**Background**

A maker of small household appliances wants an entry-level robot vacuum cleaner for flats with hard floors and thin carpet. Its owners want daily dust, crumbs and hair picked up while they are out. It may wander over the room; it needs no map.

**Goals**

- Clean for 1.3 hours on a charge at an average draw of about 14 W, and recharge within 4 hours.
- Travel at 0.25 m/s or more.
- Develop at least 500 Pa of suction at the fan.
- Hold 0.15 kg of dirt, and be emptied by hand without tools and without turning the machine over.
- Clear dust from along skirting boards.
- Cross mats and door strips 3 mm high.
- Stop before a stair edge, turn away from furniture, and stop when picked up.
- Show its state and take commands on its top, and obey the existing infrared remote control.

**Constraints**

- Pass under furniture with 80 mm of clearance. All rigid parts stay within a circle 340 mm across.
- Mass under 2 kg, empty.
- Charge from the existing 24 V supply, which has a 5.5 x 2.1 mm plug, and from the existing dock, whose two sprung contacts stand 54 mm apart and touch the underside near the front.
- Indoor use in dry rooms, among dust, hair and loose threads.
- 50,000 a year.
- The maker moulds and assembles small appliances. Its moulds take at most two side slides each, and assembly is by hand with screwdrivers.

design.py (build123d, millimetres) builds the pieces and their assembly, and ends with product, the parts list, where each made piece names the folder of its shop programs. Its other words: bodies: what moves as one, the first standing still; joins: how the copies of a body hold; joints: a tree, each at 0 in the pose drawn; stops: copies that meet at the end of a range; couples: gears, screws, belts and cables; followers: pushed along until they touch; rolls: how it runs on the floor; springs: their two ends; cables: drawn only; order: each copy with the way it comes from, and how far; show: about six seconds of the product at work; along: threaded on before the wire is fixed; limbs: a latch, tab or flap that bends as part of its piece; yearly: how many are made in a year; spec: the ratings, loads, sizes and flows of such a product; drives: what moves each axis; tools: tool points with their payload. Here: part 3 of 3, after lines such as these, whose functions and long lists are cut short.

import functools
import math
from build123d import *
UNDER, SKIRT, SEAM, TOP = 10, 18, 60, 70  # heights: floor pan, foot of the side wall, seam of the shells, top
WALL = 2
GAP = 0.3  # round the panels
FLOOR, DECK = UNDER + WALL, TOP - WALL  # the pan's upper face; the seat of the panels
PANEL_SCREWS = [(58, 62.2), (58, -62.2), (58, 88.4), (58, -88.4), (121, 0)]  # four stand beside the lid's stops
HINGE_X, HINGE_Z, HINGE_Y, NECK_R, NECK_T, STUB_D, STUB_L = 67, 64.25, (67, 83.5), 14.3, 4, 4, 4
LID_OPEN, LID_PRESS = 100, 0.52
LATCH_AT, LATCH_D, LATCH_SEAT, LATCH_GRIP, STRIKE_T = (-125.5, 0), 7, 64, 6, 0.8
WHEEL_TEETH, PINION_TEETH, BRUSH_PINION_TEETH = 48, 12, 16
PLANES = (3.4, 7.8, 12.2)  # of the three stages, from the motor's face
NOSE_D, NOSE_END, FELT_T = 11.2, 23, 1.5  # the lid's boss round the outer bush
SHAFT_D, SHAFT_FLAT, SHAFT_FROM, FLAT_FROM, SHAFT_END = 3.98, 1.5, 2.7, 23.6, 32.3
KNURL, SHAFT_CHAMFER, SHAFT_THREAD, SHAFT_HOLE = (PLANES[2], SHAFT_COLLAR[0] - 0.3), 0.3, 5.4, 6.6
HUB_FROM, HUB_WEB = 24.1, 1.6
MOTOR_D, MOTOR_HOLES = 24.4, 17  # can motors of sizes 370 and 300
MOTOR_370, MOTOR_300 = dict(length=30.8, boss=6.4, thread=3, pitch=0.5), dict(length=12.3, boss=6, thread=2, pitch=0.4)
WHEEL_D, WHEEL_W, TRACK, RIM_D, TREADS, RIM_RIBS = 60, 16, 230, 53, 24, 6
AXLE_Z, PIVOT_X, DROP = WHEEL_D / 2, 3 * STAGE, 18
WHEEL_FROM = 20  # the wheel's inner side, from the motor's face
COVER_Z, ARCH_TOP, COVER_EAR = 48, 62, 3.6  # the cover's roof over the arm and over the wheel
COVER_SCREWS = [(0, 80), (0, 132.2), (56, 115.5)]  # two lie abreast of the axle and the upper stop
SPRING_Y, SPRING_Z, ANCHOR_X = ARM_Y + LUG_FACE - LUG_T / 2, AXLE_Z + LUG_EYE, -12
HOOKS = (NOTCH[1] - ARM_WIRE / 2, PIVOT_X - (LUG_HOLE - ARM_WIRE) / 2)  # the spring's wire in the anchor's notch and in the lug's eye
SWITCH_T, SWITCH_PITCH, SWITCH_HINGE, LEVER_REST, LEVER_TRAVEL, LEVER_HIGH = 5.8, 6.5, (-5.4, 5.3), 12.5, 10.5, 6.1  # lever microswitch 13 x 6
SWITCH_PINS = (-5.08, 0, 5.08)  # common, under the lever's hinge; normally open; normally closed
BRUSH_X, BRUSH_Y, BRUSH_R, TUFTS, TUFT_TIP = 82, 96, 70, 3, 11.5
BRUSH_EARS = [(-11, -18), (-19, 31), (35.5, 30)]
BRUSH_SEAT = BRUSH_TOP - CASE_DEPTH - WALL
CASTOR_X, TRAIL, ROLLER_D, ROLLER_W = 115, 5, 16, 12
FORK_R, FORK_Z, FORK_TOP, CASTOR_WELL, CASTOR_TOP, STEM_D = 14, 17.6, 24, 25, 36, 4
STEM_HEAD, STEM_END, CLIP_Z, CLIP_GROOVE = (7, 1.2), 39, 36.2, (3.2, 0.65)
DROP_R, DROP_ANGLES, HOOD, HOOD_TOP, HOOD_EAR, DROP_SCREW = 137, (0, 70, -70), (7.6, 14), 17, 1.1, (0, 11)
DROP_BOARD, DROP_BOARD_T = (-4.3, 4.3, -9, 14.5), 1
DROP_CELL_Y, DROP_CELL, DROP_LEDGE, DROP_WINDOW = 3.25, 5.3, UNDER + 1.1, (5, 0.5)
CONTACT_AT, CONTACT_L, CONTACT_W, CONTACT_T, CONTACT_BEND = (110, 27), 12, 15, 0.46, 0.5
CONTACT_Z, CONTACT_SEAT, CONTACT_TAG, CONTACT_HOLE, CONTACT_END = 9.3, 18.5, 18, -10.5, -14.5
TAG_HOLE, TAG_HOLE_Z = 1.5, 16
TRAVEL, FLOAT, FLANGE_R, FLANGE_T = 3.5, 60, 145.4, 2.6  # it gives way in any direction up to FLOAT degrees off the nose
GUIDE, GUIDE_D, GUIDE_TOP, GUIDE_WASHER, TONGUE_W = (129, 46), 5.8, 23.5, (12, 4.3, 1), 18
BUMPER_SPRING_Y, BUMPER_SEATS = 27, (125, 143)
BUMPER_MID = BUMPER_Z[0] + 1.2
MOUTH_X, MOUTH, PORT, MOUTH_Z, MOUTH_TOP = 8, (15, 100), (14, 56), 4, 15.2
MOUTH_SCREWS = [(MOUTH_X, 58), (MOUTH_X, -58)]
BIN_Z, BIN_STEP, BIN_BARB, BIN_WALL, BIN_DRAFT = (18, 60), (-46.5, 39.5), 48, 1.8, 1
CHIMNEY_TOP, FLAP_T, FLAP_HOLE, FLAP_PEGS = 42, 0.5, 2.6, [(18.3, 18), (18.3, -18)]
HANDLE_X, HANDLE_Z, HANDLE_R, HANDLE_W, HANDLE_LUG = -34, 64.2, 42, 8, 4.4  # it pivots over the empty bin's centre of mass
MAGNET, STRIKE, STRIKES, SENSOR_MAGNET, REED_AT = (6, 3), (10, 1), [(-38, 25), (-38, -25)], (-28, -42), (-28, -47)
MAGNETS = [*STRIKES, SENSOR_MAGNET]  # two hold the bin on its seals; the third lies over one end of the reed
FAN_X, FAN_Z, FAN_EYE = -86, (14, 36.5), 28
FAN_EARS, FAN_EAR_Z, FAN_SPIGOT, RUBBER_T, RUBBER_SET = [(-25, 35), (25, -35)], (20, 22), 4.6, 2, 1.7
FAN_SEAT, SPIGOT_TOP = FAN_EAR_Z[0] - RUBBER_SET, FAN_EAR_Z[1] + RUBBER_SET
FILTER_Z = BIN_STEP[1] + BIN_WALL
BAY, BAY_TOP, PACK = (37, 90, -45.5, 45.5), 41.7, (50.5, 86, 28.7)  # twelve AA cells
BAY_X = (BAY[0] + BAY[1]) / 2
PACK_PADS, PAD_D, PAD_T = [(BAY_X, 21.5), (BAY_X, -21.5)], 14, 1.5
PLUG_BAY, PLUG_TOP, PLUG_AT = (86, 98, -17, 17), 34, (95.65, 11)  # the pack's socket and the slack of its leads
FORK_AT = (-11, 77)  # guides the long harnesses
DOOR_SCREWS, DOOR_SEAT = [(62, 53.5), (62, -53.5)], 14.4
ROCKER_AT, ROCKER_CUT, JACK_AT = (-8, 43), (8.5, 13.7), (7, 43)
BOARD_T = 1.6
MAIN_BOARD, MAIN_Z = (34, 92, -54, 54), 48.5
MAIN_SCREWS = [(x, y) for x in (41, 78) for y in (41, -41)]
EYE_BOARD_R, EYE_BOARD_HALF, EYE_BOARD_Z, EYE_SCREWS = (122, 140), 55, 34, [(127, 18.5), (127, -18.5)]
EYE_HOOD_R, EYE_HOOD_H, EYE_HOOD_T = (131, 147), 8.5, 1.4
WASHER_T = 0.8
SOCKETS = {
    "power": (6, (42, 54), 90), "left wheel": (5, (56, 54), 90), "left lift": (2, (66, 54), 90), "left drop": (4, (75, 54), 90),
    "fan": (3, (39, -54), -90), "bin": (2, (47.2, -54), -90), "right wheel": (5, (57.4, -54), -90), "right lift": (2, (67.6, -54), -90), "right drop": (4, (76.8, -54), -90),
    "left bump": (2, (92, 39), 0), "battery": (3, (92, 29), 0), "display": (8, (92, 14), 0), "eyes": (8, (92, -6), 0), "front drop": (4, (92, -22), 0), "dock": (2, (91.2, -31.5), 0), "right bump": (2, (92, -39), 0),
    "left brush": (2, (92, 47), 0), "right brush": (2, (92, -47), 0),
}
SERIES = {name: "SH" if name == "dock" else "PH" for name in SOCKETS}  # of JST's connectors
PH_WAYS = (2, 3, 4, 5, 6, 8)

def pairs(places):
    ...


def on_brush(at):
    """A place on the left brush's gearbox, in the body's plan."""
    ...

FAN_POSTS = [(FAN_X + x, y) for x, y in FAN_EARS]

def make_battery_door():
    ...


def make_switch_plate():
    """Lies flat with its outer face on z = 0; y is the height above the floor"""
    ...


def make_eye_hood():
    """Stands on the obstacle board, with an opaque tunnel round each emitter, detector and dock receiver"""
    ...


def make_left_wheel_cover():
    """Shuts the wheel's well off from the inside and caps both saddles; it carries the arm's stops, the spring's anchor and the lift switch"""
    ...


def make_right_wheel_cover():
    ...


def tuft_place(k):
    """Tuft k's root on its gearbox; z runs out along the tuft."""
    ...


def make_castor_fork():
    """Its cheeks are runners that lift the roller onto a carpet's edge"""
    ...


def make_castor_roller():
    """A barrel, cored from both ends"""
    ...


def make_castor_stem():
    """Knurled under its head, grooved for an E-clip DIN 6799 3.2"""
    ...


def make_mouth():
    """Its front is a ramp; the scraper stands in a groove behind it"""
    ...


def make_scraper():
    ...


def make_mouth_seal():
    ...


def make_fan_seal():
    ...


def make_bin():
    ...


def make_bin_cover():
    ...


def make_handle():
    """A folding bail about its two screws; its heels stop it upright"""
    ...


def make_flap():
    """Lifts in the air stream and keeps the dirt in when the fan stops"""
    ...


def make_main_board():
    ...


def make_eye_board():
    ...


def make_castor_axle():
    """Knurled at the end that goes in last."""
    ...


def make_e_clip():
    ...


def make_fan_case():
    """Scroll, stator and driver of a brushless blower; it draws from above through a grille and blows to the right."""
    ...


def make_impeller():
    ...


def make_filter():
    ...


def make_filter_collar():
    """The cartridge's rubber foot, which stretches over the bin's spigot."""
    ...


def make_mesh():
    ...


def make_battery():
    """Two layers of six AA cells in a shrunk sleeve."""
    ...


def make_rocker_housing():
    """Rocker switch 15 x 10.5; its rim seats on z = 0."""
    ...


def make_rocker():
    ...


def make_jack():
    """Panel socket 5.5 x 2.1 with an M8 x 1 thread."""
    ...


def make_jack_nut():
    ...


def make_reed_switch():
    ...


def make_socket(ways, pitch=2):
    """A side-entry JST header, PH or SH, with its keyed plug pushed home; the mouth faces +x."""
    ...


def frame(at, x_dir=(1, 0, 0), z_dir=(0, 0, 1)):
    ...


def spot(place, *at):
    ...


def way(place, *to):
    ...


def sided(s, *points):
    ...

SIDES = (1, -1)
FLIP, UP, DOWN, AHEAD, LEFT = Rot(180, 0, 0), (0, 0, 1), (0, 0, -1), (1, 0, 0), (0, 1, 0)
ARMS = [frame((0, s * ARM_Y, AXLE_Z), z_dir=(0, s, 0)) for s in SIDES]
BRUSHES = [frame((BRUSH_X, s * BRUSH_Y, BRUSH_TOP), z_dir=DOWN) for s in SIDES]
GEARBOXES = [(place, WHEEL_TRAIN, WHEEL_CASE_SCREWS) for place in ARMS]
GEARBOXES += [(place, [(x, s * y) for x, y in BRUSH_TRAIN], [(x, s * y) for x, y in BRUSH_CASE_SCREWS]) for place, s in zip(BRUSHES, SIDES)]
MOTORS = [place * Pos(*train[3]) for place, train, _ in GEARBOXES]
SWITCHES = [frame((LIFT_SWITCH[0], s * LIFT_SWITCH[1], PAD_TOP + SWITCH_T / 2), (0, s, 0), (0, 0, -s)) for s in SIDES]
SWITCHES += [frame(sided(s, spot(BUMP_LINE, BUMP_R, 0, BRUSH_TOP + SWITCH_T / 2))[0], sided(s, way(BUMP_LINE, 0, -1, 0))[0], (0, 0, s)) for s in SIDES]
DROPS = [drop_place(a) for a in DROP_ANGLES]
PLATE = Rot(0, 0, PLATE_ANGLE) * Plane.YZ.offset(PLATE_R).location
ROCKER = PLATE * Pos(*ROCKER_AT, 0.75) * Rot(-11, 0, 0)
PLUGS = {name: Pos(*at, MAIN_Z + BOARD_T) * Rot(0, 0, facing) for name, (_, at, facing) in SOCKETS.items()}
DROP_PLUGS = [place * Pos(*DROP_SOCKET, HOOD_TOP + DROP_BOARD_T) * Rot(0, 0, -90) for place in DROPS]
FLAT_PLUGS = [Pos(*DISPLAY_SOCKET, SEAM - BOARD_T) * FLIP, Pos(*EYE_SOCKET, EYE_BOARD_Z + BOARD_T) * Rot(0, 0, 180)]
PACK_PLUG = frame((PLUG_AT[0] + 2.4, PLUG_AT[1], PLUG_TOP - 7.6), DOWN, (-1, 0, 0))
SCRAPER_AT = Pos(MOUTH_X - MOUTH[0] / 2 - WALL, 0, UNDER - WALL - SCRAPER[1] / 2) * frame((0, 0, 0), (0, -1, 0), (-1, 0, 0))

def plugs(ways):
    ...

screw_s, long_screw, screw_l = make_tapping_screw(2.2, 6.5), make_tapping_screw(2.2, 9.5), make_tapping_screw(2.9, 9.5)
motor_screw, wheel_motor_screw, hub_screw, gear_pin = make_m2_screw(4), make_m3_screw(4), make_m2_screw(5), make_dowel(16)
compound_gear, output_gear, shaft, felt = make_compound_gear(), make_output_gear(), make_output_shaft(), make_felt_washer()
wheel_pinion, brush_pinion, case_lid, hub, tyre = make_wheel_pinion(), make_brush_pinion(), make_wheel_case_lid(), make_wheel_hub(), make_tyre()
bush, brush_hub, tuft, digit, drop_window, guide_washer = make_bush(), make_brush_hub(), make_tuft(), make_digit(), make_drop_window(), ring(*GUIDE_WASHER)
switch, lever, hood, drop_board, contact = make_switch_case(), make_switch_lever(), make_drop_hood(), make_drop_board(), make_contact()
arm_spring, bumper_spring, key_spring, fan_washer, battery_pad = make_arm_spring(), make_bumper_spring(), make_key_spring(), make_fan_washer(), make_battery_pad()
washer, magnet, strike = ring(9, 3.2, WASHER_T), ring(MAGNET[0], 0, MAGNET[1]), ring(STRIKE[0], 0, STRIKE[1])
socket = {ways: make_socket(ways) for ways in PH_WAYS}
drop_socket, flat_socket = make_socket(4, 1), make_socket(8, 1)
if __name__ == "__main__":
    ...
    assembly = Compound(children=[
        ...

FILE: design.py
        *[place * Pos(0, 0, NOSE_END) * felt for place in ARMS + BRUSHES],  # Felt washer
        *[place * hub for place in ARMS],  # Wheel hub
        *[place * Pos(0, 0, WHEEL_FROM + WHEEL_W / 2) * tyre for place in ARMS],  # Tyre
        *[place * brush_hub for place in BRUSHES],  # Brush hub
        *[place * tuft_place(k) * tuft for place in BRUSHES for k in range(TUFTS)],  # Tuft
        *[place * Pos(0, 0, SHAFT_END + HUB_WEB) * hub_screw for place in ARMS + BRUSHES],  # Hub screw
        *[Pos(*at, BRUSH_SEAT + WALL) * screw_l for at in pairs([on_brush(e) for e in BRUSH_EARS])],  # Brush drive screw

        Location() * make_left_wheel_cover(),  # Left wheel cover-1
        Location() * make_right_wheel_cover(),  # Right wheel cover-1
        *[Pos(*at, AXLE_Z + COVER_EAR) * screw_l for at in pairs(COVER_SCREWS)],  # Cover screw
        *[frame((HOOKS[0], s * SPRING_Y, SPRING_Z), LEFT, AHEAD) * arm_spring for s in SIDES],  # Arm spring
        Pos(CASTOR_X, 0, 0) * make_castor_fork(),  # Castor fork-1
        Pos(CASTOR_X, 0, 0) * make_castor_stem(),  # Castor stem-1
        Pos(CASTOR_X, 0, CLIP_Z) * make_e_clip(),  # Castor clip-1
        frame((CASTOR_X - TRAIL, 0, ROLLER_D / 2), z_dir=LEFT) * make_castor_roller(),  # Castor roller-1
        frame((CASTOR_X - TRAIL, -9, ROLLER_D / 2), z_dir=LEFT) * make_castor_axle(),  # Castor axle-1
        *[Pos(*at) * contact for at in pairs([CONTACT_AT])],  # Charging contact
        *[Pos(x + CONTACT_HOLE, y, CONTACT_SEAT + CONTACT_T) * screw_s for x, y in pairs([CONTACT_AT])],  # Contact screw
        *[place * hood for place in DROPS],  # Drop hood
        *[place * Pos(0, s * DROP_CELL_Y, DROP_LEDGE) * drop_window for place in DROPS for s in SIDES],  # Drop window
        *[place * Pos(0, 0, HOOD_TOP) * drop_board for place in DROPS],  # Drop board
        *[place * Pos(*DROP_SCREW, HOOD_TOP + DROP_BOARD_T) * screw_s for place in DROPS],  # Drop screw
        Location() * make_mouth(),  # Suction mouth-1
        SCRAPER_AT * make_scraper(),  # Scraper-1
        *[Pos(*at, UNDER - WALL) * FLIP * screw_s for at in MOUTH_SCREWS],  # Mouth screw
        Pos(MOUTH_X, 0, MOUTH_TOP) * make_mouth_seal(),  # Mouth seal-1
        Pos(FAN_X, 0, 0) * make_fan_case(),  # Fan case-1
        Pos(FAN_X, 0, 0) * make_impeller(),  # Fan impeller-1
        Pos(FAN_X, 0, FAN_Z[1]) * make_fan_seal(),  # Fan seal-1
        *[Pos(*at, z) * fan_washer for z in (FAN_SEAT, SPIGOT_TOP - RUBBER_T) for at in FAN_POSTS],  # Fan washer
        *[Pos(*at, SPIGOT_TOP) * washer for at in FAN_POSTS],  # Cap washer
        *[Pos(*at, SPIGOT_TOP + WASHER_T) * long_screw for at in FAN_POSTS],  # Fan screw
        Location() * make_bin(),  # Bin-1
        Location() * make_bin_cover(),  # Bin cover-1
        Pos(HANDLE_X, 0, HANDLE_Z) * make_handle(),  # Bin handle-1
        *[frame((HANDLE_X, s * (HANDLE_R + GAP + HANDLE_LUG), HANDLE_Z), z_dir=(0, s, 0)) * long_screw for s in SIDES],  # Handle screw
        Pos(0, 0, CHIMNEY_TOP) * make_flap(),  # Inlet flap-1
        Pos(FAN_X, 0, FILTER_Z) * make_filter(),  # Filter-1
        Pos(FAN_X, 0, FILTER_Z) * make_filter_collar(),  # Filter collar-1
        Pos(FAN_X, 0, FILTER_Z) * make_mesh(),  # Mesh sleeve-1
        *[Pos(*at, BIN_Z[0]) * magnet for at in MAGNETS],  # Bin magnet
        *[Pos(*at, BIN_Z[0] - STRIKE[1]) * strike for at in STRIKES],  # Bin strike
        Pos(*REED_AT, FLOOR) * make_reed_switch(),  # Bin sensor-1
        *[Pos(*at, BAY_TOP - PAD_T) * battery_pad for at in PACK_PADS],  # Battery pad
        PACK_PLUG * socket[3],  # Battery socket-1
        Pos(BAY_X, 0, FLOOR) * make_battery(),  # Battery-1
        Location() * make_battery_door(),  # Battery door-1
        *[Pos(*at, DOOR_SEAT - 1.8) * FLIP * screw_l for at in DOOR_SCREWS],  # Door screw
        PLATE * make_switch_plate(),  # Switch plate-1
        PLATE * Pos(*ROCKER_AT) * make_rocker_housing(),  # Main switch-1
        ROCKER * make_rocker(),  # Rocker-1
        PLATE * Pos(*JACK_AT) * make_jack(),  # Charging jack-1
        PLATE * Pos(*JACK_AT, -WALL - 4) * make_jack_nut(),  # Jack nut-1
        Pos(0, 0, MAIN_Z) * make_main_board(),  # Main board-1
        *[Pos(*at, MAIN_Z + BOARD_T) * screw_s for at in MAIN_SCREWS],  # Board screw
        Pos(0, 0, EYE_BOARD_Z) * make_eye_board(),  # Obstacle board-1
        Pos(0, 0, EYE_BOARD_Z + BOARD_T) * make_eye_hood(),  # Obstacle hood-1
        *[Pos(*at, EYE_BOARD_Z + BOARD_T + EYE_HOOD_T) * screw_l for at in EYE_SCREWS],  # Obstacle screw
        *[place * socket[2] for place in plugs(2)],  # Connector PH2
        *[place * socket[3] for place in plugs(3)],  # Connector PH3
        *[place * socket[4] for place in plugs(4)],  # Connector PH4
        *[place * socket[5] for place in plugs(5)],  # Connector PH5
        *[place * socket[6] for place in plugs(6)],  # Connector PH6
        *[place * socket[8] for place in plugs(8)],  # Connector PH8
        PLUGS["dock"] * make_socket(2, 1),  # Connector SH2-1
        *[place * drop_socket for place in DROP_PLUGS],  # Connector SH4
        *[place * flat_socket for place in FLAT_PLUGS],  # Connector SH8
    ])


# ================================================================ Product
def copies(name, first, last=None):
    return [f"{name}-{k}" for k in range(first, (last or first) + 1)]


def made(name, material, finish, **more):
    return {name: {"folder": name.lower().replace(" ", "_"), "material": material, "finish": finish, **more}}


def bought(name, what, material=None, finish=None, grams=None, **more):
    return {name: {"bought": what, **({"material": material, "finish": finish, "grams": grams} if grams else {}), **more}}


def put(names, source, travel=30):
    return {"put": [names] if isinstance(names, str) else names, "from": source, "travel": travel}


def hinge(name, on, at, axis, **more):
    return {"name": name, "type": "hinge", "on": on, "moves": name, "at": at, "axis": axis, **more}


def row(place, count, pitch, x, z):
    """Terminals side by side along a place's y."""
    return [spot(place, x, (k - (count - 1) / 2) * pitch, z) for k in range(count)]


def harness(socket, d, terminals, *course, body="frame", first_pin=0, colours=None):
    """One core from each terminal to the pin of the same number in a socket of the main board. The cores run side by side along the course, with half a twist where the two ends lie the other way round."""
    ways, plug, count = SOCKETS[socket][0], PLUGS[socket], len(terminals)
    pitch, high = (2, 2.4) if SERIES[socket] == "PH" else (1, 1.45)
    mouth, ahead = (row(plug, ways, pitch, x, high)[first_pin:first_pin + count] for x in (pitch, pitch + 3))
    points, side, sides = [Vector(p) for p in (terminals[0], *course, ahead[0])], Vector(way(plug, 0, 1, 0)), []
    for a, b in reversed(list(zip(points, points[2:]))):
        along = (b - a).normalized()
        side = (side - along * side.dot(along)).normalized()
        sides.insert(0, (side, along))
    span = Vector(terminals[-1]) - Vector(terminals[0])
    twist = math.degrees(math.atan2(span.dot(along.cross(side)), span.dot(side))) if span.dot(side) < 0 else 0
    sides = [side.rotate(Axis((0, 0, 0), along), twist * (1 - n / len(course))) for n, (side, along) in enumerate(sides)]
    cores = []
    for k, terminal in enumerate(terminals):
        run = [Vector(terminal), *[p + across * (k - (count - 1) / 2) * d * 1.05 for p, across in zip(points[1:], sides)], Vector(ahead[k]), Vector(mouth[k])]
        headings = [run[1] - run[0], *[b - a for a, b in zip(run, run[2:-1])], *[run[-1] - run[-2]] * 2]
        cores.append({"d": d, "finish": f"{(colours or CORE_COLOURS)[first_pin + k]} plastic",
                      "through": [[body if n == 0 else "frame", [round(v, 2) for v in p], [round(v, 3) for v in to.normalized()]] for n, (p, to) in enumerate(zip(run, headings))]})
    return cores


def pack_lead(k, at):
    """A loop from the plug to the pack, long enough to take the pack out first."""
    x, y, low = at[0], -10 - 1.5 * k, 18 - 1.5 * k
    run = [(at, DOWN), ((x, 3, low), (0, -1, 0)), ((x, -4, low), (0, -1, 0)), ((x, y, 25), UP), ((BAY_X + PACK[0] / 2, y, 31), (-1, 0, 0))]
    return {"d": 1.4, "finish": f"{PACK_COLOURS[k]} plastic", "through": [["frame", p, to] for p, to in run]}


def motor_threads(size):
    return [{"male": False, "d": size["thread"], "pitch": size["pitch"], "from": (0, s * MOTOR_HOLES / 2, 0), "to": (0, s * MOTOR_HOLES / 2, -3)} for s in SIDES]


CORE_COLOURS = ("red", "black", "yellow", "blue", "white", "green", "orange", "purple")
PACK_COLOURS = ("red", "yellow", "black")  # plus, thermistor, minus
JACK_COLOURS = ("black", "red")  # sleeve, minus; centre pin, plus
BLACK, GLOSS, YELLOW, WHITE = "#15161c plastic", "#07080c gloss plastic", "#dcd545 plastic", "white plastic"
WHEEL_MOTOR, BRUSH_MOTOR = "small brushed DC motor 370, 12 V, 6000 rpm, 1.5 mN m, with knurled shaft and Hall encoder", "small brushed DC motor 300, 12 V, 7200 rpm, 0.7 mN m, with knurled shaft"
FAN, LATCH = "brushless fan motor with impeller, scroll and driver, 14.4 V 7 W, 12000 rpm, 600 Pa", "magnetic push latch 7 x 20, snap-in, 6 mm travel, with strike"
FILTER = "washable pleated HEPA filter cartridge 50 x 17"
MICROSWITCH, ROCKER_SWITCH = "subminiature microswitch with lever, 13 x 6, 3 A", "snap-in rocker switch KCD11, 1-pole, 3 A"
PIECES = [
    made("Chassis", "ABS", BLACK), made("Top shell", "ABS", GLOSS), made("Lid", "ABS", YELLOW), made("Front panel", "ABS", YELLOW),
    made("Left insert", "ABS", YELLOW), made("Right insert", "ABS", YELLOW), made("Display window", "acrylic", GLOSS), made("Light mask", "ABS", BLACK),
    made("Bumper", "ABS", BLACK), made("Bumper pane", "PC", GLOSS), made("Battery door", "ABS", BLACK), made("Switch plate", "ABS", BLACK),
    *[made(f"{hand} {name}", "ABS", BLACK) for hand in ("Left", "Right") for name in ("wheel case", "wheel cover", "brush case", "brush lid")],
    made("Wheel case lid", "ABS", BLACK), made("Wheel hub", "ABS", "dark grey plastic"), made("Tyre", "rubber NR", "black rubber"), made("Brush hub", "PA6", BLACK),
    made("Wheel pinion", "brass C360", "brass"), made("Brush pinion", "brass C360", "brass"), made("Compound gear", "acetal (POM)", WHITE), made("Output gear", "acetal (POM)", WHITE),
    made("Output shaft", "stainless steel 304", "stainless steel", threads=[{"male": False, "d": 2, "pitch": 0.4, "from": (0, 0, SHAFT_END), "to": (0, 0, SHAFT_END - SHAFT_THREAD)}]),
    made("Felt washer", "felt", "grey felt"), made("Castor fork", "PA6", BLACK), made("Castor roller", "acetal (POM)", WHITE), made("Castor stem", "cold-heading steel C10C", "zinc steel"),
    made("Charging contact", "brass C260", "nickel"), made("Suction mouth", "ABS", BLACK), made("Scraper", "rubber", "grey rubber"),
    made("Drop hood", "ABS", BLACK), made("Drop window", "PC", "clear"), made("Obstacle hood", "ABS", BLACK), made("Diffuser", "PET", WHITE),
    made("Mouth seal", "foam", "grey foam"), made("Fan seal", "foam", "grey foam"), made("Battery pad", "foam", "grey foam"), made("Fan washer", "rubber", "black rubber"),
    made("Bin", "ABS", "clear"), made("Bin cover", "ABS", "clear"), made("Bin handle", "ABS", YELLOW), made("Inlet flap", "silicone", "white rubber"),
    *[made(name, "stainless steel 304", "stainless steel") for name in ("Arm spring", "Bumper spring")], made("Key spring", "stainless steel 304", "nickel"),
    *[made(f"{name} board", "FR4", "green") for name in ("Main", "Display", "Obstacle", "Drop")],
    *[bought(f"{name} screw", "TAPPING 2.9x9.5") for name in ("Shell", "Bumper", "Brush drive", "Cover", "Door", "Obstacle")],
    *[bought(f"{name} screw", "TAPPING 2.2x6.5") for name in ("Panel", "Case", "Drop", "Mouth", "Board", "Contact")],
    *[bought(f"{name} screw", "TAPPING 2.2x9.5") for name in ("Display", "Handle", "Fan")],
    bought("Wheel motor screw", "ISO7045 M3x4"), bought("Motor screw", "ISO7045 M2x4"), bought("Hub screw", "ISO7045 M2x5"),  # these have a locking patch on the thread
    bought("Gear pin", "ISO2338 2x16"), bought("Castor axle", "knurled pin 2 x 18, stainless steel", "stainless steel 304", "stainless steel", 0.45), bought("Castor clip", "DIN6799 3.2"),
    bought("Bin magnet", "MAGNET 6x3"), bought("Charging jack", "JACK 5.5x2.1"), bought("Jack nut", "ISO4035 M8x1"),
    bought("Cap washer", "large or penny washer ISO7093 M3, 9 x 0.8, zinc steel", "steel", "zinc steel", 0.35),
    bought("Bumper washer", "large or penny washer ISO7093 M4, 12 x 1, zinc steel", "steel", "zinc steel", 0.8),
    bought("Digit display", "seven-segment LED display 0.28 inch, blue, common cathode, 7.5 x 10", "epoxy", "black plastic", 0.6),
    bought("Bin strike", "self-adhesive steel strike disc for magnets, 10 x 1", "steel", "zinc steel", 0.6),
    bought("Bush", "sintered bronze bush 4 x 8 x 4", "sintered bronze SINT-A50, oil-soaked", "bronze", 1),
    bought("Wheel motor", WHEEL_MOTOR, "steel", "zinc steel", 54, threads=motor_threads(MOTOR_370)), bought("Wheel rotor", WHEEL_MOTOR, "steel", "steel", 2.5),
    bought("Brush motor", BRUSH_MOTOR, "steel", "zinc steel", 21.6, threads=motor_threads(MOTOR_300)), bought("Brush rotor", BRUSH_MOTOR, "steel", "steel", 0.5),
    bought("Fan case", FAN, "PBT", BLACK, 92), bought("Fan impeller", FAN, "PBT", WHITE, 18),
    bought("Latch barrel", LATCH, "pom", "grey plastic", 0.8), bought("Latch plunger", LATCH, "pom", WHITE, 0.6), bought("Latch strike", LATCH, "zinc steel", "zinc steel", 0.3),
    bought("Microswitch", MICROSWITCH, "pbt", "black plastic", 0.5), bought("Switch lever", MICROSWITCH, "stainless steel 301", "stainless steel", 0.1),
    bought("Main switch", ROCKER_SWITCH, "pa66", "black plastic", 1.4), bought("Rocker", ROCKER_SWITCH, "pa66", "black plastic", 0.5),
    bought("Battery", "NiMH battery pack 14.4 V 1500 mAh, 12 AA cells, with thermistor and thermal fuse", "steel", "#2f6fd0 plastic", 310),
    bought("Battery socket", "wire-to-wire connector of 2 mm pitch with its plug, 3 ways, 2 A", "pa66", WHITE, 0.45),
    bought("Bin sensor", "reed switch, potted, 16 x 5, 0.5 A", "pa66", "black plastic", 0.6),
    bought("Tuft", "tuft of nylon bristles 0.2 x 67", "nylon bristles", BLACK, 0.5),
    bought("Filter", FILTER, "polyester fleece", WHITE, 6), bought("Filter collar", FILTER, "rubber", "grey rubber", 3), bought("Mesh sleeve", "nylon mesh filter sleeve 52 x 17", "nylon", "grey plastic", 1),
    *[bought(f"Connector PH{ways}", f"JST PH side-entry connector with its plug, {ways} ways, 2 A", "pa66", WHITE, 0.15 * ways) for ways in PH_WAYS],
    *[bought(f"Connector SH{ways}", f"JST SH side-entry connector with its plug, {ways} ways, 1 A", "pa66", WHITE, 0.04 * ways) for ways in (2, 4, 8)],
]

bodies = {"frame": ["Chassis-1"], "lid": ["Lid-1", "Latch strike-1"], "latch": ["Latch plunger-1"], "bumper": ["Bumper-1", "Bumper pane-1"],
          "bin": ["Bin-1", "Bin cover-1", "Inlet flap-1", "Filter-1", "Filter collar-1", "Mesh sleeve-1", *copies("Bin magnet", 1, 3), *copies("Handle screw", 1, 2)], "handle": ["Bin handle-1"],
          "castor": ["Castor fork-1", "Castor stem-1", "Castor clip-1", "Castor axle-1"], "castor roller": ["Castor roller-1"], "fan": ["Fan impeller-1"], "rocker": ["Rocker-1"]}
joints = [
    hinge("lid", "frame", (HINGE_X, 0, HINGE_Z), LEFT, range=(-LID_PRESS, LID_OPEN), holds_by=("Latch strike-1", "Latch plunger-1")),  # the plunger's magnet holds the strike
    {"name": "latch", "type": "slide", "on": "frame", "moves": "latch", "at": (*LATCH_AT, LATCH_SEAT), "axis": UP, "range": (-1.9, 6)},
    {"name": "bumper", "type": "slide", "on": "frame", "moves": "bumper", "at": (GUIDE[0], 0, BUMPER_MID), "axis": (-1, 0, 0), "range": (0, TRAVEL)},  # a slanting blow also shifts and yaws it in its windows
    {"name": "bin", "type": "slide", "on": "frame", "moves": "bin", "at": (HANDLE_X, 0, BIN_Z[0]), "axis": UP, "range": (0, 70), "comes_out": True, "holds_by": "hand", "after": {"lid": LID_OPEN}},  # seated, its magnets hold it
    hinge("handle", "bin", (HANDLE_X, 0, HANDLE_Z), (0, -1, 0), range=(0, 90), holds_by="hand", after={"lid": LID_OPEN}),
    hinge("castor", "frame", (CASTOR_X, 0, FORK_TOP), UP), hinge("castor roller", "castor", (CASTOR_X - TRAIL, 0, ROLLER_D / 2), LEFT),
    hinge("fan", "frame", (FAN_X, 0, FAN_Z[0]), UP), hinge("rocker", "frame", spot(ROCKER, 0, 0, 0), way(ROCKER, 1, 0, 0), range=(0, 22)),
]
stops = [{"joint": "lid", "at": LID_OPEN, "between": ("Lid-1", "Front panel-1")}, {"joint": "lid", "at": -LID_PRESS, "between": ("Lid-1", "Top shell-1")},
         *[{"joint": "bumper", "at": at, "between": ("Bumper-1", "Chassis-1")} for at in (0, TRAVEL)], {"joint": "bin", "at": 0, "between": ("Bin-1", "Top shell-1")},
         *[{"joint": "handle", "at": at, "between": ("Bin handle-1", "Bin cover-1")} for at in (0, 90)]]
followers = [{"joint": "latch", "between": ("Latch plunger-1", "Latch strike-1"), "toward": 1}]
drives = [{"joint": "fan", "by": ("Fan case-1", "Fan impeller-1"), "rated": 0.004, "peak": 0.008, "speed": 72000}]
joins = [
    *[(name, "Top shell-1", "glue") for name in ("Left insert-1", "Right insert-1", "Display window-1", *copies("Bin strike", 1, 2))], ("Latch barrel-1", "Top shell-1", "snap"),
    ("Latch strike-1", "Lid-1", "glue"), *[(name, "Display board-1", "solder") for name in (*copies("Key spring", 1, 2), *copies("Digit display", 1, 2), "Connector SH8-1")],
    ("Diffuser-1", "Light mask-1", "glue"), *[(name, f"Drop hood-{k}", "glue") for k in (1, 2, 3) for name in copies("Drop window", 2 * k - 1, 2 * k)],
    ("Bumper pane-1", "Bumper-1", "glue"), ("Scraper-1", "Suction mouth-1", "glue"), ("Mouth seal-1", "Suction mouth-1", "glue"), ("Fan seal-1", "Fan case-1", "glue"),
    ("Bin cover-1", "Bin-1", "snap"), ("Inlet flap-1", "Bin-1", "snap"), ("Filter collar-1", "Bin-1", "press"), ("Mesh sleeve-1", "Filter collar-1", "press"),
    *[(name, "Bin-1", "glue") for name in copies("Bin magnet", 1, 3)],
    *[(name, "Chassis-1", "glue") for name in ("Bin sensor-1", "Battery socket-1", *copies("Battery pad", 1, 2))],
    ("Main switch-1", "Switch plate-1", "snap"), ("Castor stem-1", "Castor fork-1", "press"), ("Castor axle-1", "Castor fork-1", "press"),
    ("Connector SH8-2", "Obstacle board-1", "solder"), *[(f"Connector SH4-{k}", f"Drop board-{k}", "solder") for k in (1, 2, 3)],
]
MAIN_CONNECTORS = [name for ways in PH_WAYS for name in copies(f"Connector PH{ways}", 1, len(plugs(ways)))] + ["Connector SH2-1"]
joins += [(name, "Main board-1", "solder") for name in MAIN_CONNECTORS]
couples, springs, gearbox_steps = [], [], []

# The four gearboxes: left and right wheel, left and right brush
for n, (place, train, screws) in enumerate(GEARBOXES, 1):
    k, kind, hand = 2 - n % 2, "Wheel" if n < 3 else "Brush", "Left" if n % 2 else "Right"
    name, out, back = f"{hand} {kind}".lower(), way(place, 0, 0, 1), way(place, 0, 0, -1)
    case, lid, axis = f"{hand} {kind.lower()} case-1", f"Wheel case lid-{k}" if n < 3 else f"{hand} brush lid-1", LEFT if n < 3 else UP
    motor, rotor, pinion, hub_name = (f"{kind} {part}-{k}" for part in ("motor", "rotor", "pinion", "hub"))
    gears, pins, (inner, outer) = (copies(part, 2 * n - 1, 2 * n) for part in ("Compound gear", "Gear pin", "Bush"))
    motor_screws = copies("Wheel motor screw" if n < 3 else "Motor screw", 2 * k - 1, 2 * k)
    gear, axle, seal, end_screw = (f"{part}-{n}" for part in ("Output gear", "Output shaft", "Felt washer", "Hub screw"))
    first_screw = 1 + sum(len(box[2]) for box in GEARBOXES[:n - 1])
    case_screws = copies("Case screw", first_screw, first_screw + len(screws) - 1)
    on_hub = [f"Tyre-{k}"] if n < 3 else copies("Tuft", TUFTS * (k - 1) + 1, TUFTS * k)
    carrier = f"{hand.lower()} arm" if n < 3 else "frame"
    turning = [(name, [gear, axle, hub_name, end_screw, *on_hub]), (f"{name} second gear", gears[1:]), (f"{name} first gear", gears[:1]), (f"{name} rotor", [rotor, pinion])]
    if n < 3:
        bodies[carrier] = [case, lid, motor, inner, outer, seal, *pins, *motor_screws, *case_screws]
        joints.append(hinge(carrier, "frame", spot(MOTORS[n - 1], 0, 0, 0), (0, -1, 0), range=(0, DROP), lifted=True))
    bodies.update(turning)
    joints += [hinge(body, carrier, spot(place, *at, PLANES[1]), axis) for (body, _), at in zip(turning, train)]
    teeth = (PINION_TEETH, PINION_TEETH, PINION_TEETH if n < 3 else BRUSH_PINION_TEETH)
    couples += [{"follows": b[0], "drive": a[0], "ratio": -WHEEL_TEETH / z, "between": (b[1][-1], a[1][0])} for a, b, z in zip(turning, turning[1:], teeth)]
    drives.append({"joint": name, "by": (motor, rotor), **({"rated": 0.07, "peak": 0.2, "speed": 560} if n < 3 else {"rated": 0.024, "peak": 0.07, "speed": 900})})
    # A tyre is stretched over its ribs, and a tuft also has a wire anchor in its hole
    joins += [(pinion, rotor, "press"), (gear, axle, "press"), (inner, case, "press"), (outer, lid, "press"), *[(p, case, "press") for p in pins], (seal, lid, "glue"),
              *[(p, hub_name, "snap" if n < 3 else "glue") for p in on_hub]]
    fittings = [put(on_hub, out)] if n < 3 else [put(t, way(place * tuft_place(j), 0, 0, 1), 12) for j, t in enumerate(on_hub)]
    gearbox_steps += [
        {"group": f"{name} shaft", "steps": [{"put": [axle]}, put(gear, back)]}, {"group": f"{name} lid", "steps": [{"put": [lid]}, put(outer, back)]},
        {"group": f"{name} hub", "steps": [{"put": [hub_name]}, *fittings]}, {"group": f"{name} motor", "steps": [{"put": [motor, rotor]}, put(pinion, out)]},
        {"group": f"{name} drive", "steps": [{"put": [case]}, put(inner, out), put(f"@{name} motor", back), put(motor_screws, out), put(pins, out), put(gears[0], out), put(gears[1], out),
                                             put(f"@{name} shaft", out, 35), put(f"@{name} lid", out), put(case_screws, out), put(seal, out), *([put(f"@{name} hub", out), put(end_screw, out)] if n < 3 else [])]}]

# Arms' springs, stops and lift switches; the bumper's springs and switches
for k, (s, hand) in enumerate(zip(SIDES, ("Left", "Right")), 1):
    side, cover, case = hand.lower(), f"{hand} wheel cover-1", f"{hand} wheel case-1"
    stops += [{"joint": f"{side} arm", "at": at, "between": (case, cover)} for at in (0, DROP)]
    springs += [{"copy": f"Arm spring-{k}", "from": ("frame", (HOOKS[0], s * SPRING_Y, SPRING_Z)), "to": (f"{side} arm", (HOOKS[1], s * SPRING_Y, SPRING_Z))},
                {"copy": f"Bumper spring-{k}", "from": ("frame", (BUMPER_SEATS[0], s * BUMPER_SPRING_Y, BUMPER_MID)), "to": ("bumper", (BUMPER_SEATS[1], s * BUMPER_SPRING_Y, BUMPER_MID))}]
    for n, body, seat, pusher in ((k, f"{side} lift switch", cover, case), (k + 2, f"{side} bump switch", f"{hand} brush case-1", "Bumper-1")):
        bodies[body] = [f"Switch lever-{n}"]
        joints.append(hinge(body, "frame", spot(SWITCHES[n - 1], *SWITCH_HINGE), way(SWITCHES[n - 1], 0, 0, -1), range=(0, LEVER_TRAVEL)))
        followers.append({"joint": body, "between": (f"Switch lever-{n}", pusher), "toward": -1})
        joins.append((f"Microswitch-{n}", seat, "glue"))

order = [
    *gearbox_steps,
    {"group": "castor", "steps": [{"put": ["Castor fork-1"]}, put("Castor stem-1", DOWN), put("Castor roller-1", DOWN), put("Castor axle-1", LEFT)]},
    {"group": "mouth", "steps": [{"put": ["Suction mouth-1"]}, put("Scraper-1", DOWN, 10), put("Mouth seal-1", UP, 10)]},
    {"group": "bumper", "steps": [{"put": ["Bumper-1"]}, put("Bumper pane-1", AHEAD)]},
    {"group": "switch plate", "steps": [{"put": ["Switch plate-1"]}, put(["Main switch-1", "Rocker-1"], way(PLATE, 0, 0, 1)), put("Charging jack-1", way(PLATE, 0, 0, 1)), put("Jack nut-1", way(PLATE, 0, 0, -1))]},
    {"group": "main board", "steps": [{"put": ["Main board-1"]}, put(MAIN_CONNECTORS, UP, 10)]},
    {"group": "obstacle board", "steps": [{"put": ["Obstacle board-1"]}, put("Connector SH8-2", UP, 10)]},
    {"group": "display", "steps": [{"put": ["Display board-1"]}, put("Connector SH8-1", DOWN, 10), put(copies("Key spring", 1, 2), UP, 10),
                                   *[put(name, UP, 10) for name in copies("Digit display", 1, 2)], put("Light mask-1", UP, 15), put("Diffuser-1", UP, 10)]},
    *[{"group": f"drop hood {k}", "steps": [{"put": [f"Drop hood-{k}"]}, put(copies("Drop window", 2 * k - 1, 2 * k), UP, 10)]} for k in (1, 2, 3)],
    *[{"group": f"drop board {k}", "steps": [{"put": [f"Drop board-{k}"]}, put(f"Connector SH4-{k}", UP, 10)]} for k in (1, 2, 3)],
    {"group": "lid", "steps": [{"put": ["Lid-1"]}, put("Latch strike-1", DOWN, 15)]},
    {"group": "bin cover", "steps": [{"put": ["Bin cover-1"]}, put("Bin handle-1", UP, 15), put("Handle screw-1", LEFT), put("Handle screw-2", (0, -1, 0))]},
    {"group": "bin", "steps": [{"put": ["Bin-1"]}, put(copies("Bin magnet", 1, 3), DOWN, 10), put("Inlet flap-1", UP), put(["Filter-1", "Filter collar-1"], UP), put("Mesh sleeve-1", UP), put("@bin cover", UP, 20)]},
    {"group": "top", "steps": [{"put": ["Top shell-1"]}, put(["Latch barrel-1", "Latch plunger-1"], UP), put(copies("Bin strike", 1, 2), UP, 60), put("@bin", UP, 60), put("@lid", UP, 40), put("Front panel-1", UP), put(copies("Panel screw", 1, len(PANEL_SCREWS)), DOWN, 60),
                               put(["Display window-1", "Left insert-1", "Right insert-1"], UP, 10), put("@display", DOWN, 60), put(copies("Display screw", 1, 2), DOWN, 60)]},
    {"put": ["Chassis-1"]}, put("@castor", DOWN, 40), put("Castor clip-1", (-1, 0, 0), 8), put("@mouth", DOWN), put(copies("Mouth screw", 1, 2), DOWN), put(["Battery socket-1", *copies("Battery pad", 1, 2)], DOWN, 40),
    put([*copies("Charging contact", 1, 2), "Bin sensor-1", *copies("Fan washer", 1, 2)], UP, 60),
    *[put(f"@drop {part} {k}", UP, 60) for part in ("hood", "board") for k in (1, 2, 3)], put([*copies("Contact screw", 1, 2), *copies("Drop screw", 1, 3)], UP, 60),
    put("@left wheel drive", UP, 70), put("@right wheel drive", UP, 70), put(["Left wheel cover-1", "Right wheel cover-1"], UP, 40), put(copies("Cover screw", 1, 2 * len(COVER_SCREWS)), UP, 40),
    put("@left brush drive", UP, 60), put("@right brush drive", UP, 60), put(copies("Brush drive screw", 1, 6), UP, 50),
    put(copies("Arm spring", 1, 2), UP, 15), *[put([f"Microswitch-{n}", f"Switch lever-{n}"], UP, 50) for n in (1, 2, 3, 4)],
    put(["Fan case-1", "Fan impeller-1"], UP, 55), put(copies("Fan washer", 3, 4), UP, 45), put(copies("Cap washer", 1, 2), UP, 45), put(copies("Fan screw", 1, 2), UP, 50),
    put("Fan seal-1", UP), put("@switch plate", UP, 45),
    put("@bumper", UP, 50), put(copies("Bumper washer", 1, 2), UP, 45), put(copies("Bumper screw", 1, 2), UP, 50), put(copies("Bumper spring", 1, 2), UP, 45),
    put("@obstacle board", UP, 35), put("Obstacle hood-1", UP), put(copies("Obstacle screw", 1, 2), UP, 35), put("@main board", UP), put(copies("Board screw", 1, 4), UP),
    put("@top", UP, 60), put(copies("Shell screw", 1, 6), DOWN, 60), put("Battery-1", DOWN, 45), put("Battery door-1", DOWN), put(copies("Door screw", 1, 2), DOWN),
    put("@left brush hub", DOWN), put("@right brush hub", DOWN), put(copies("Hub screw", 3, 4), DOWN),
]

# Rails
#   14.4 V, 1 A running and 1.5 A peak: NiMH pack, its socket in the bay, 1.5 A resettable fuse, main switch. The switch cuts every drive; there is no stop button.
#   24 V, 0.4 A: dock contacts or jack, through diodes to a step-down stage, which the controller holds at 0.5 A into the pack by a shunt; the pack's thermistor ends the charge.
#   3.3 V, up to 180 mA: step-down converter on the main board, for controller, sensors and display.
# Loads and inputs, each on the harness and socket of its name
#   Wheel motors, 0.15 A running: one DRV8870 bridge each, pulsed to 12 V and limited to 0.3 A, which is the peak torque; their Hall encoders share the harness.
#   Brush motors, 0.08 A: one MOSFET each, pulsed to 12 V, with a flyback diode, a 0.15 A resettable fuse and a shunt that tells the controller of a jam from 0.15 A.
#   Fan, 0.5 A: its own driver, set by a pulse input.
#   Lift and bump switches, on their common and normally open pins, bin switch, drop sensors, obstacle board and display: inputs of the controller.
cables = [
    *[pack_lead(k, at) for k, at in enumerate(row(PACK_PLUG, 3, 2, 2, 2.4)[::-1])],
    *harness("battery", 1.4, row(PACK_PLUG, 3, 2, -7.6, 2.4)[::-1], (*PLUG_AT, 38), (100, 21, 41.5), (104, 28, 46.5), colours=PACK_COLOURS),
    *harness("display", 0.7, row(FLAT_PLUGS[0], 8, 1, 1, 1.45), spot(FLAT_PLUGS[0], 4, 0, 1.45), (124, 19, 54), (127, 36, 51), (118, 45, 47), (110, 36, 45), (108, 20, 47)),
    *harness("eyes", 0.7, row(FLAT_PLUGS[1], 8, 1, 1, 1.45), spot(FLAT_PLUGS[1], 4, 0, 1.45), (112, -6, 40.5), (107, -6, 45.5), (102, -6, 50.5)),
    *harness("front drop", 0.7, row(DROP_PLUGS[0], 4, 1, 1, 1.45), spot(DROP_PLUGS[0], 4, 0, 1.45), (135, -19, 26), (126, -26, 30), (112, -24, 36)),
    *harness("dock", 0.8, [(115.4, 27, TAG_HOLE_Z)], (112, 27, 17), (106, 21, 27), (103, 0, 32), (103, -24, 39), (103, -30.5, 47), first_pin=1),
    *harness("dock", 0.8, [(115.4, -27, TAG_HOLE_Z)], (112, -27, 17), (106, -29, 26), (105, -33, 44)),
    *harness("power", 1.4, [spot(PLATE, ROCKER_AT[0], ROCKER_AT[1] + y, -16.5) for y in (0, 5)], spot(PLATE, ROCKER_AT[0], ROCKER_AT[1] + 2.5, -23), (-42, 92, 46), (-26, 79, 47), (*FORK_AT, 47), (20, 76, 50), (35, 69, 50), first_pin=4),
    *harness("power", 1.2, row(PLATE * Pos(*JACK_AT), 2, 3, 0, -13)[::-1], spot(PLATE, *JACK_AT, -18), (-54, 88, 48), (-30, 77, 52), (*FORK_AT, 52), (20, 73, 54), (42, 68, 55), colours=JACK_COLOURS),
    *harness("fan", 1.1, [(FAN_X + x, -35, 16.5) for x in (2, 0, -2)], (FAN_X, -42, 17), (-78, -62, 23), (-55, -75, 38), (-28, -77, 50), *sided(-1, (*FORK_AT, 52)), (20, -74, 53), (34, -68, 52.5)),
    *harness("bin", 0.9, [(REED_AT[0] + x, REED_AT[1] - 8, 13.7) for x in (-1, 1)], (REED_AT[0], -64.5, 13.9), (-28, -71.5, 22), (-24, -76, 40), *sided(-1, (*FORK_AT, 46)), (15, -74, 47), (39, -69, 49)),
]
for k, (s, side) in enumerate(zip(SIDES, ("left", "right"))):
    lift, bump = SWITCHES[k], SWITCHES[k + 2]
    cables += [
        *harness(f"{side} wheel", 0.8, sided(s, *[(54 - 0.84 * j, 53, 34.5) for j in range(-2, 3)]), *sided(s, (54, 53, 38), (55, 58, 43), (56, 66, 47)), body=f"{side} arm"),
        *harness(f"{side} lift", 0.9, [spot(lift, x, -4.4, -0.6 * s) for x in SWITCH_PINS[:2][::-s]], spot(lift, -4, -4.4, -5 * s), *sided(s, (25, 80, 60), (33, 70, 59), (46, 65, 57.5), (60, 64.5, 55))),
        *harness(f"{side} drop", 0.7, row(DROP_PLUGS[k + 1], 4, 1, 1, 1.45), spot(DROP_PLUGS[k + 1], 4, 0, 1.45), *sided(s, (64, 122, 28), (67, 114, 45), (76, 90, 50), (76, 70, 52))),
        *harness(f"{side} brush", 1, row(MOTORS[k + 2], 2, MOTOR_HOLES, 0, -MOTOR_300["length"] - 2)[::s], *sided(s, (106, 63, 58), (109, 55, 55.5), (104, 48, 53))),
        *harness(f"{side} bump", 0.9, [spot(bump, x, -4.4, 0.6 * s) for x in SWITCH_PINS[:2][::-s]], spot(bump, 1.5, -8.5, 3.5 * s), *sided(s, (93, 87, 50), (102, 80.3, 50), (112, 73, 50), (114, 57, 45), (106, 42, 47))),
    ]

product = {
    "name": "Xrobot robot vacuum cleaner",
    "yearly": 50000,
    "pieces": {name: entry for piece in PIECES for name, entry in piece.items()},
    "bodies": bodies, "joins": joins, "joints": joints, "stops": stops, "couples": couples, "followers": followers, "springs": springs, "drives": drives,
    "limbs": [{"name": "flap", "of": "Inlet flap-1", "box": ((-5, -35, -1), (MOUTH_X + PORT[0] / 2, 35, 2)), "at": (MOUTH_X + PORT[0] / 2, 0, CHIMNEY_TOP + FLAP_T), "axis": LEFT, "range": (0, 50)}],
    "rolls": {"along": AHEAD, "wheels": [("left wheel", "Tyre-1"), ("right wheel", "Tyre-2"), ("castor roller", "Castor roller-1")]},
    "tools": [{"on": "Bin-1", "at": (-15, 0, 30), "payload_kg": 0.15}],
    "cables": cables,
    "order": order,
    "show": [
        {"move": {"roll": 300, "left brush": -720, "right brush": 720, "fan": 3600, "flap": 40}, "seconds": 2, "steady": True},
        {"move": {"bumper": TRAVEL}, "seconds": 0.3},
        {"move": {"roll": 150, "bumper": 0, "castor": 180, "left brush": -1080, "right brush": 1080, "fan": 5400, "flap": 0}, "seconds": 1},
        {"move": {"lid": LID_OPEN}, "seconds": 1.2}, {"move": {"handle": 90}, "seconds": 0.5}, {"move": {"bin": 70}, "seconds": 1},
    ],
    "spec": {"size": (None, None, TOP), "grams": 1800, "volts": 14.4, "watts": 14, "run_hours": 1.3,
             "flows": [{"of": "air", "in": (MOUTH_X, 0, MOUTH_Z + 2), "out": (FAN_X - 27, -40, 25), "open": {"flap": 50}, "shut": {"flap": 0}}]},
}
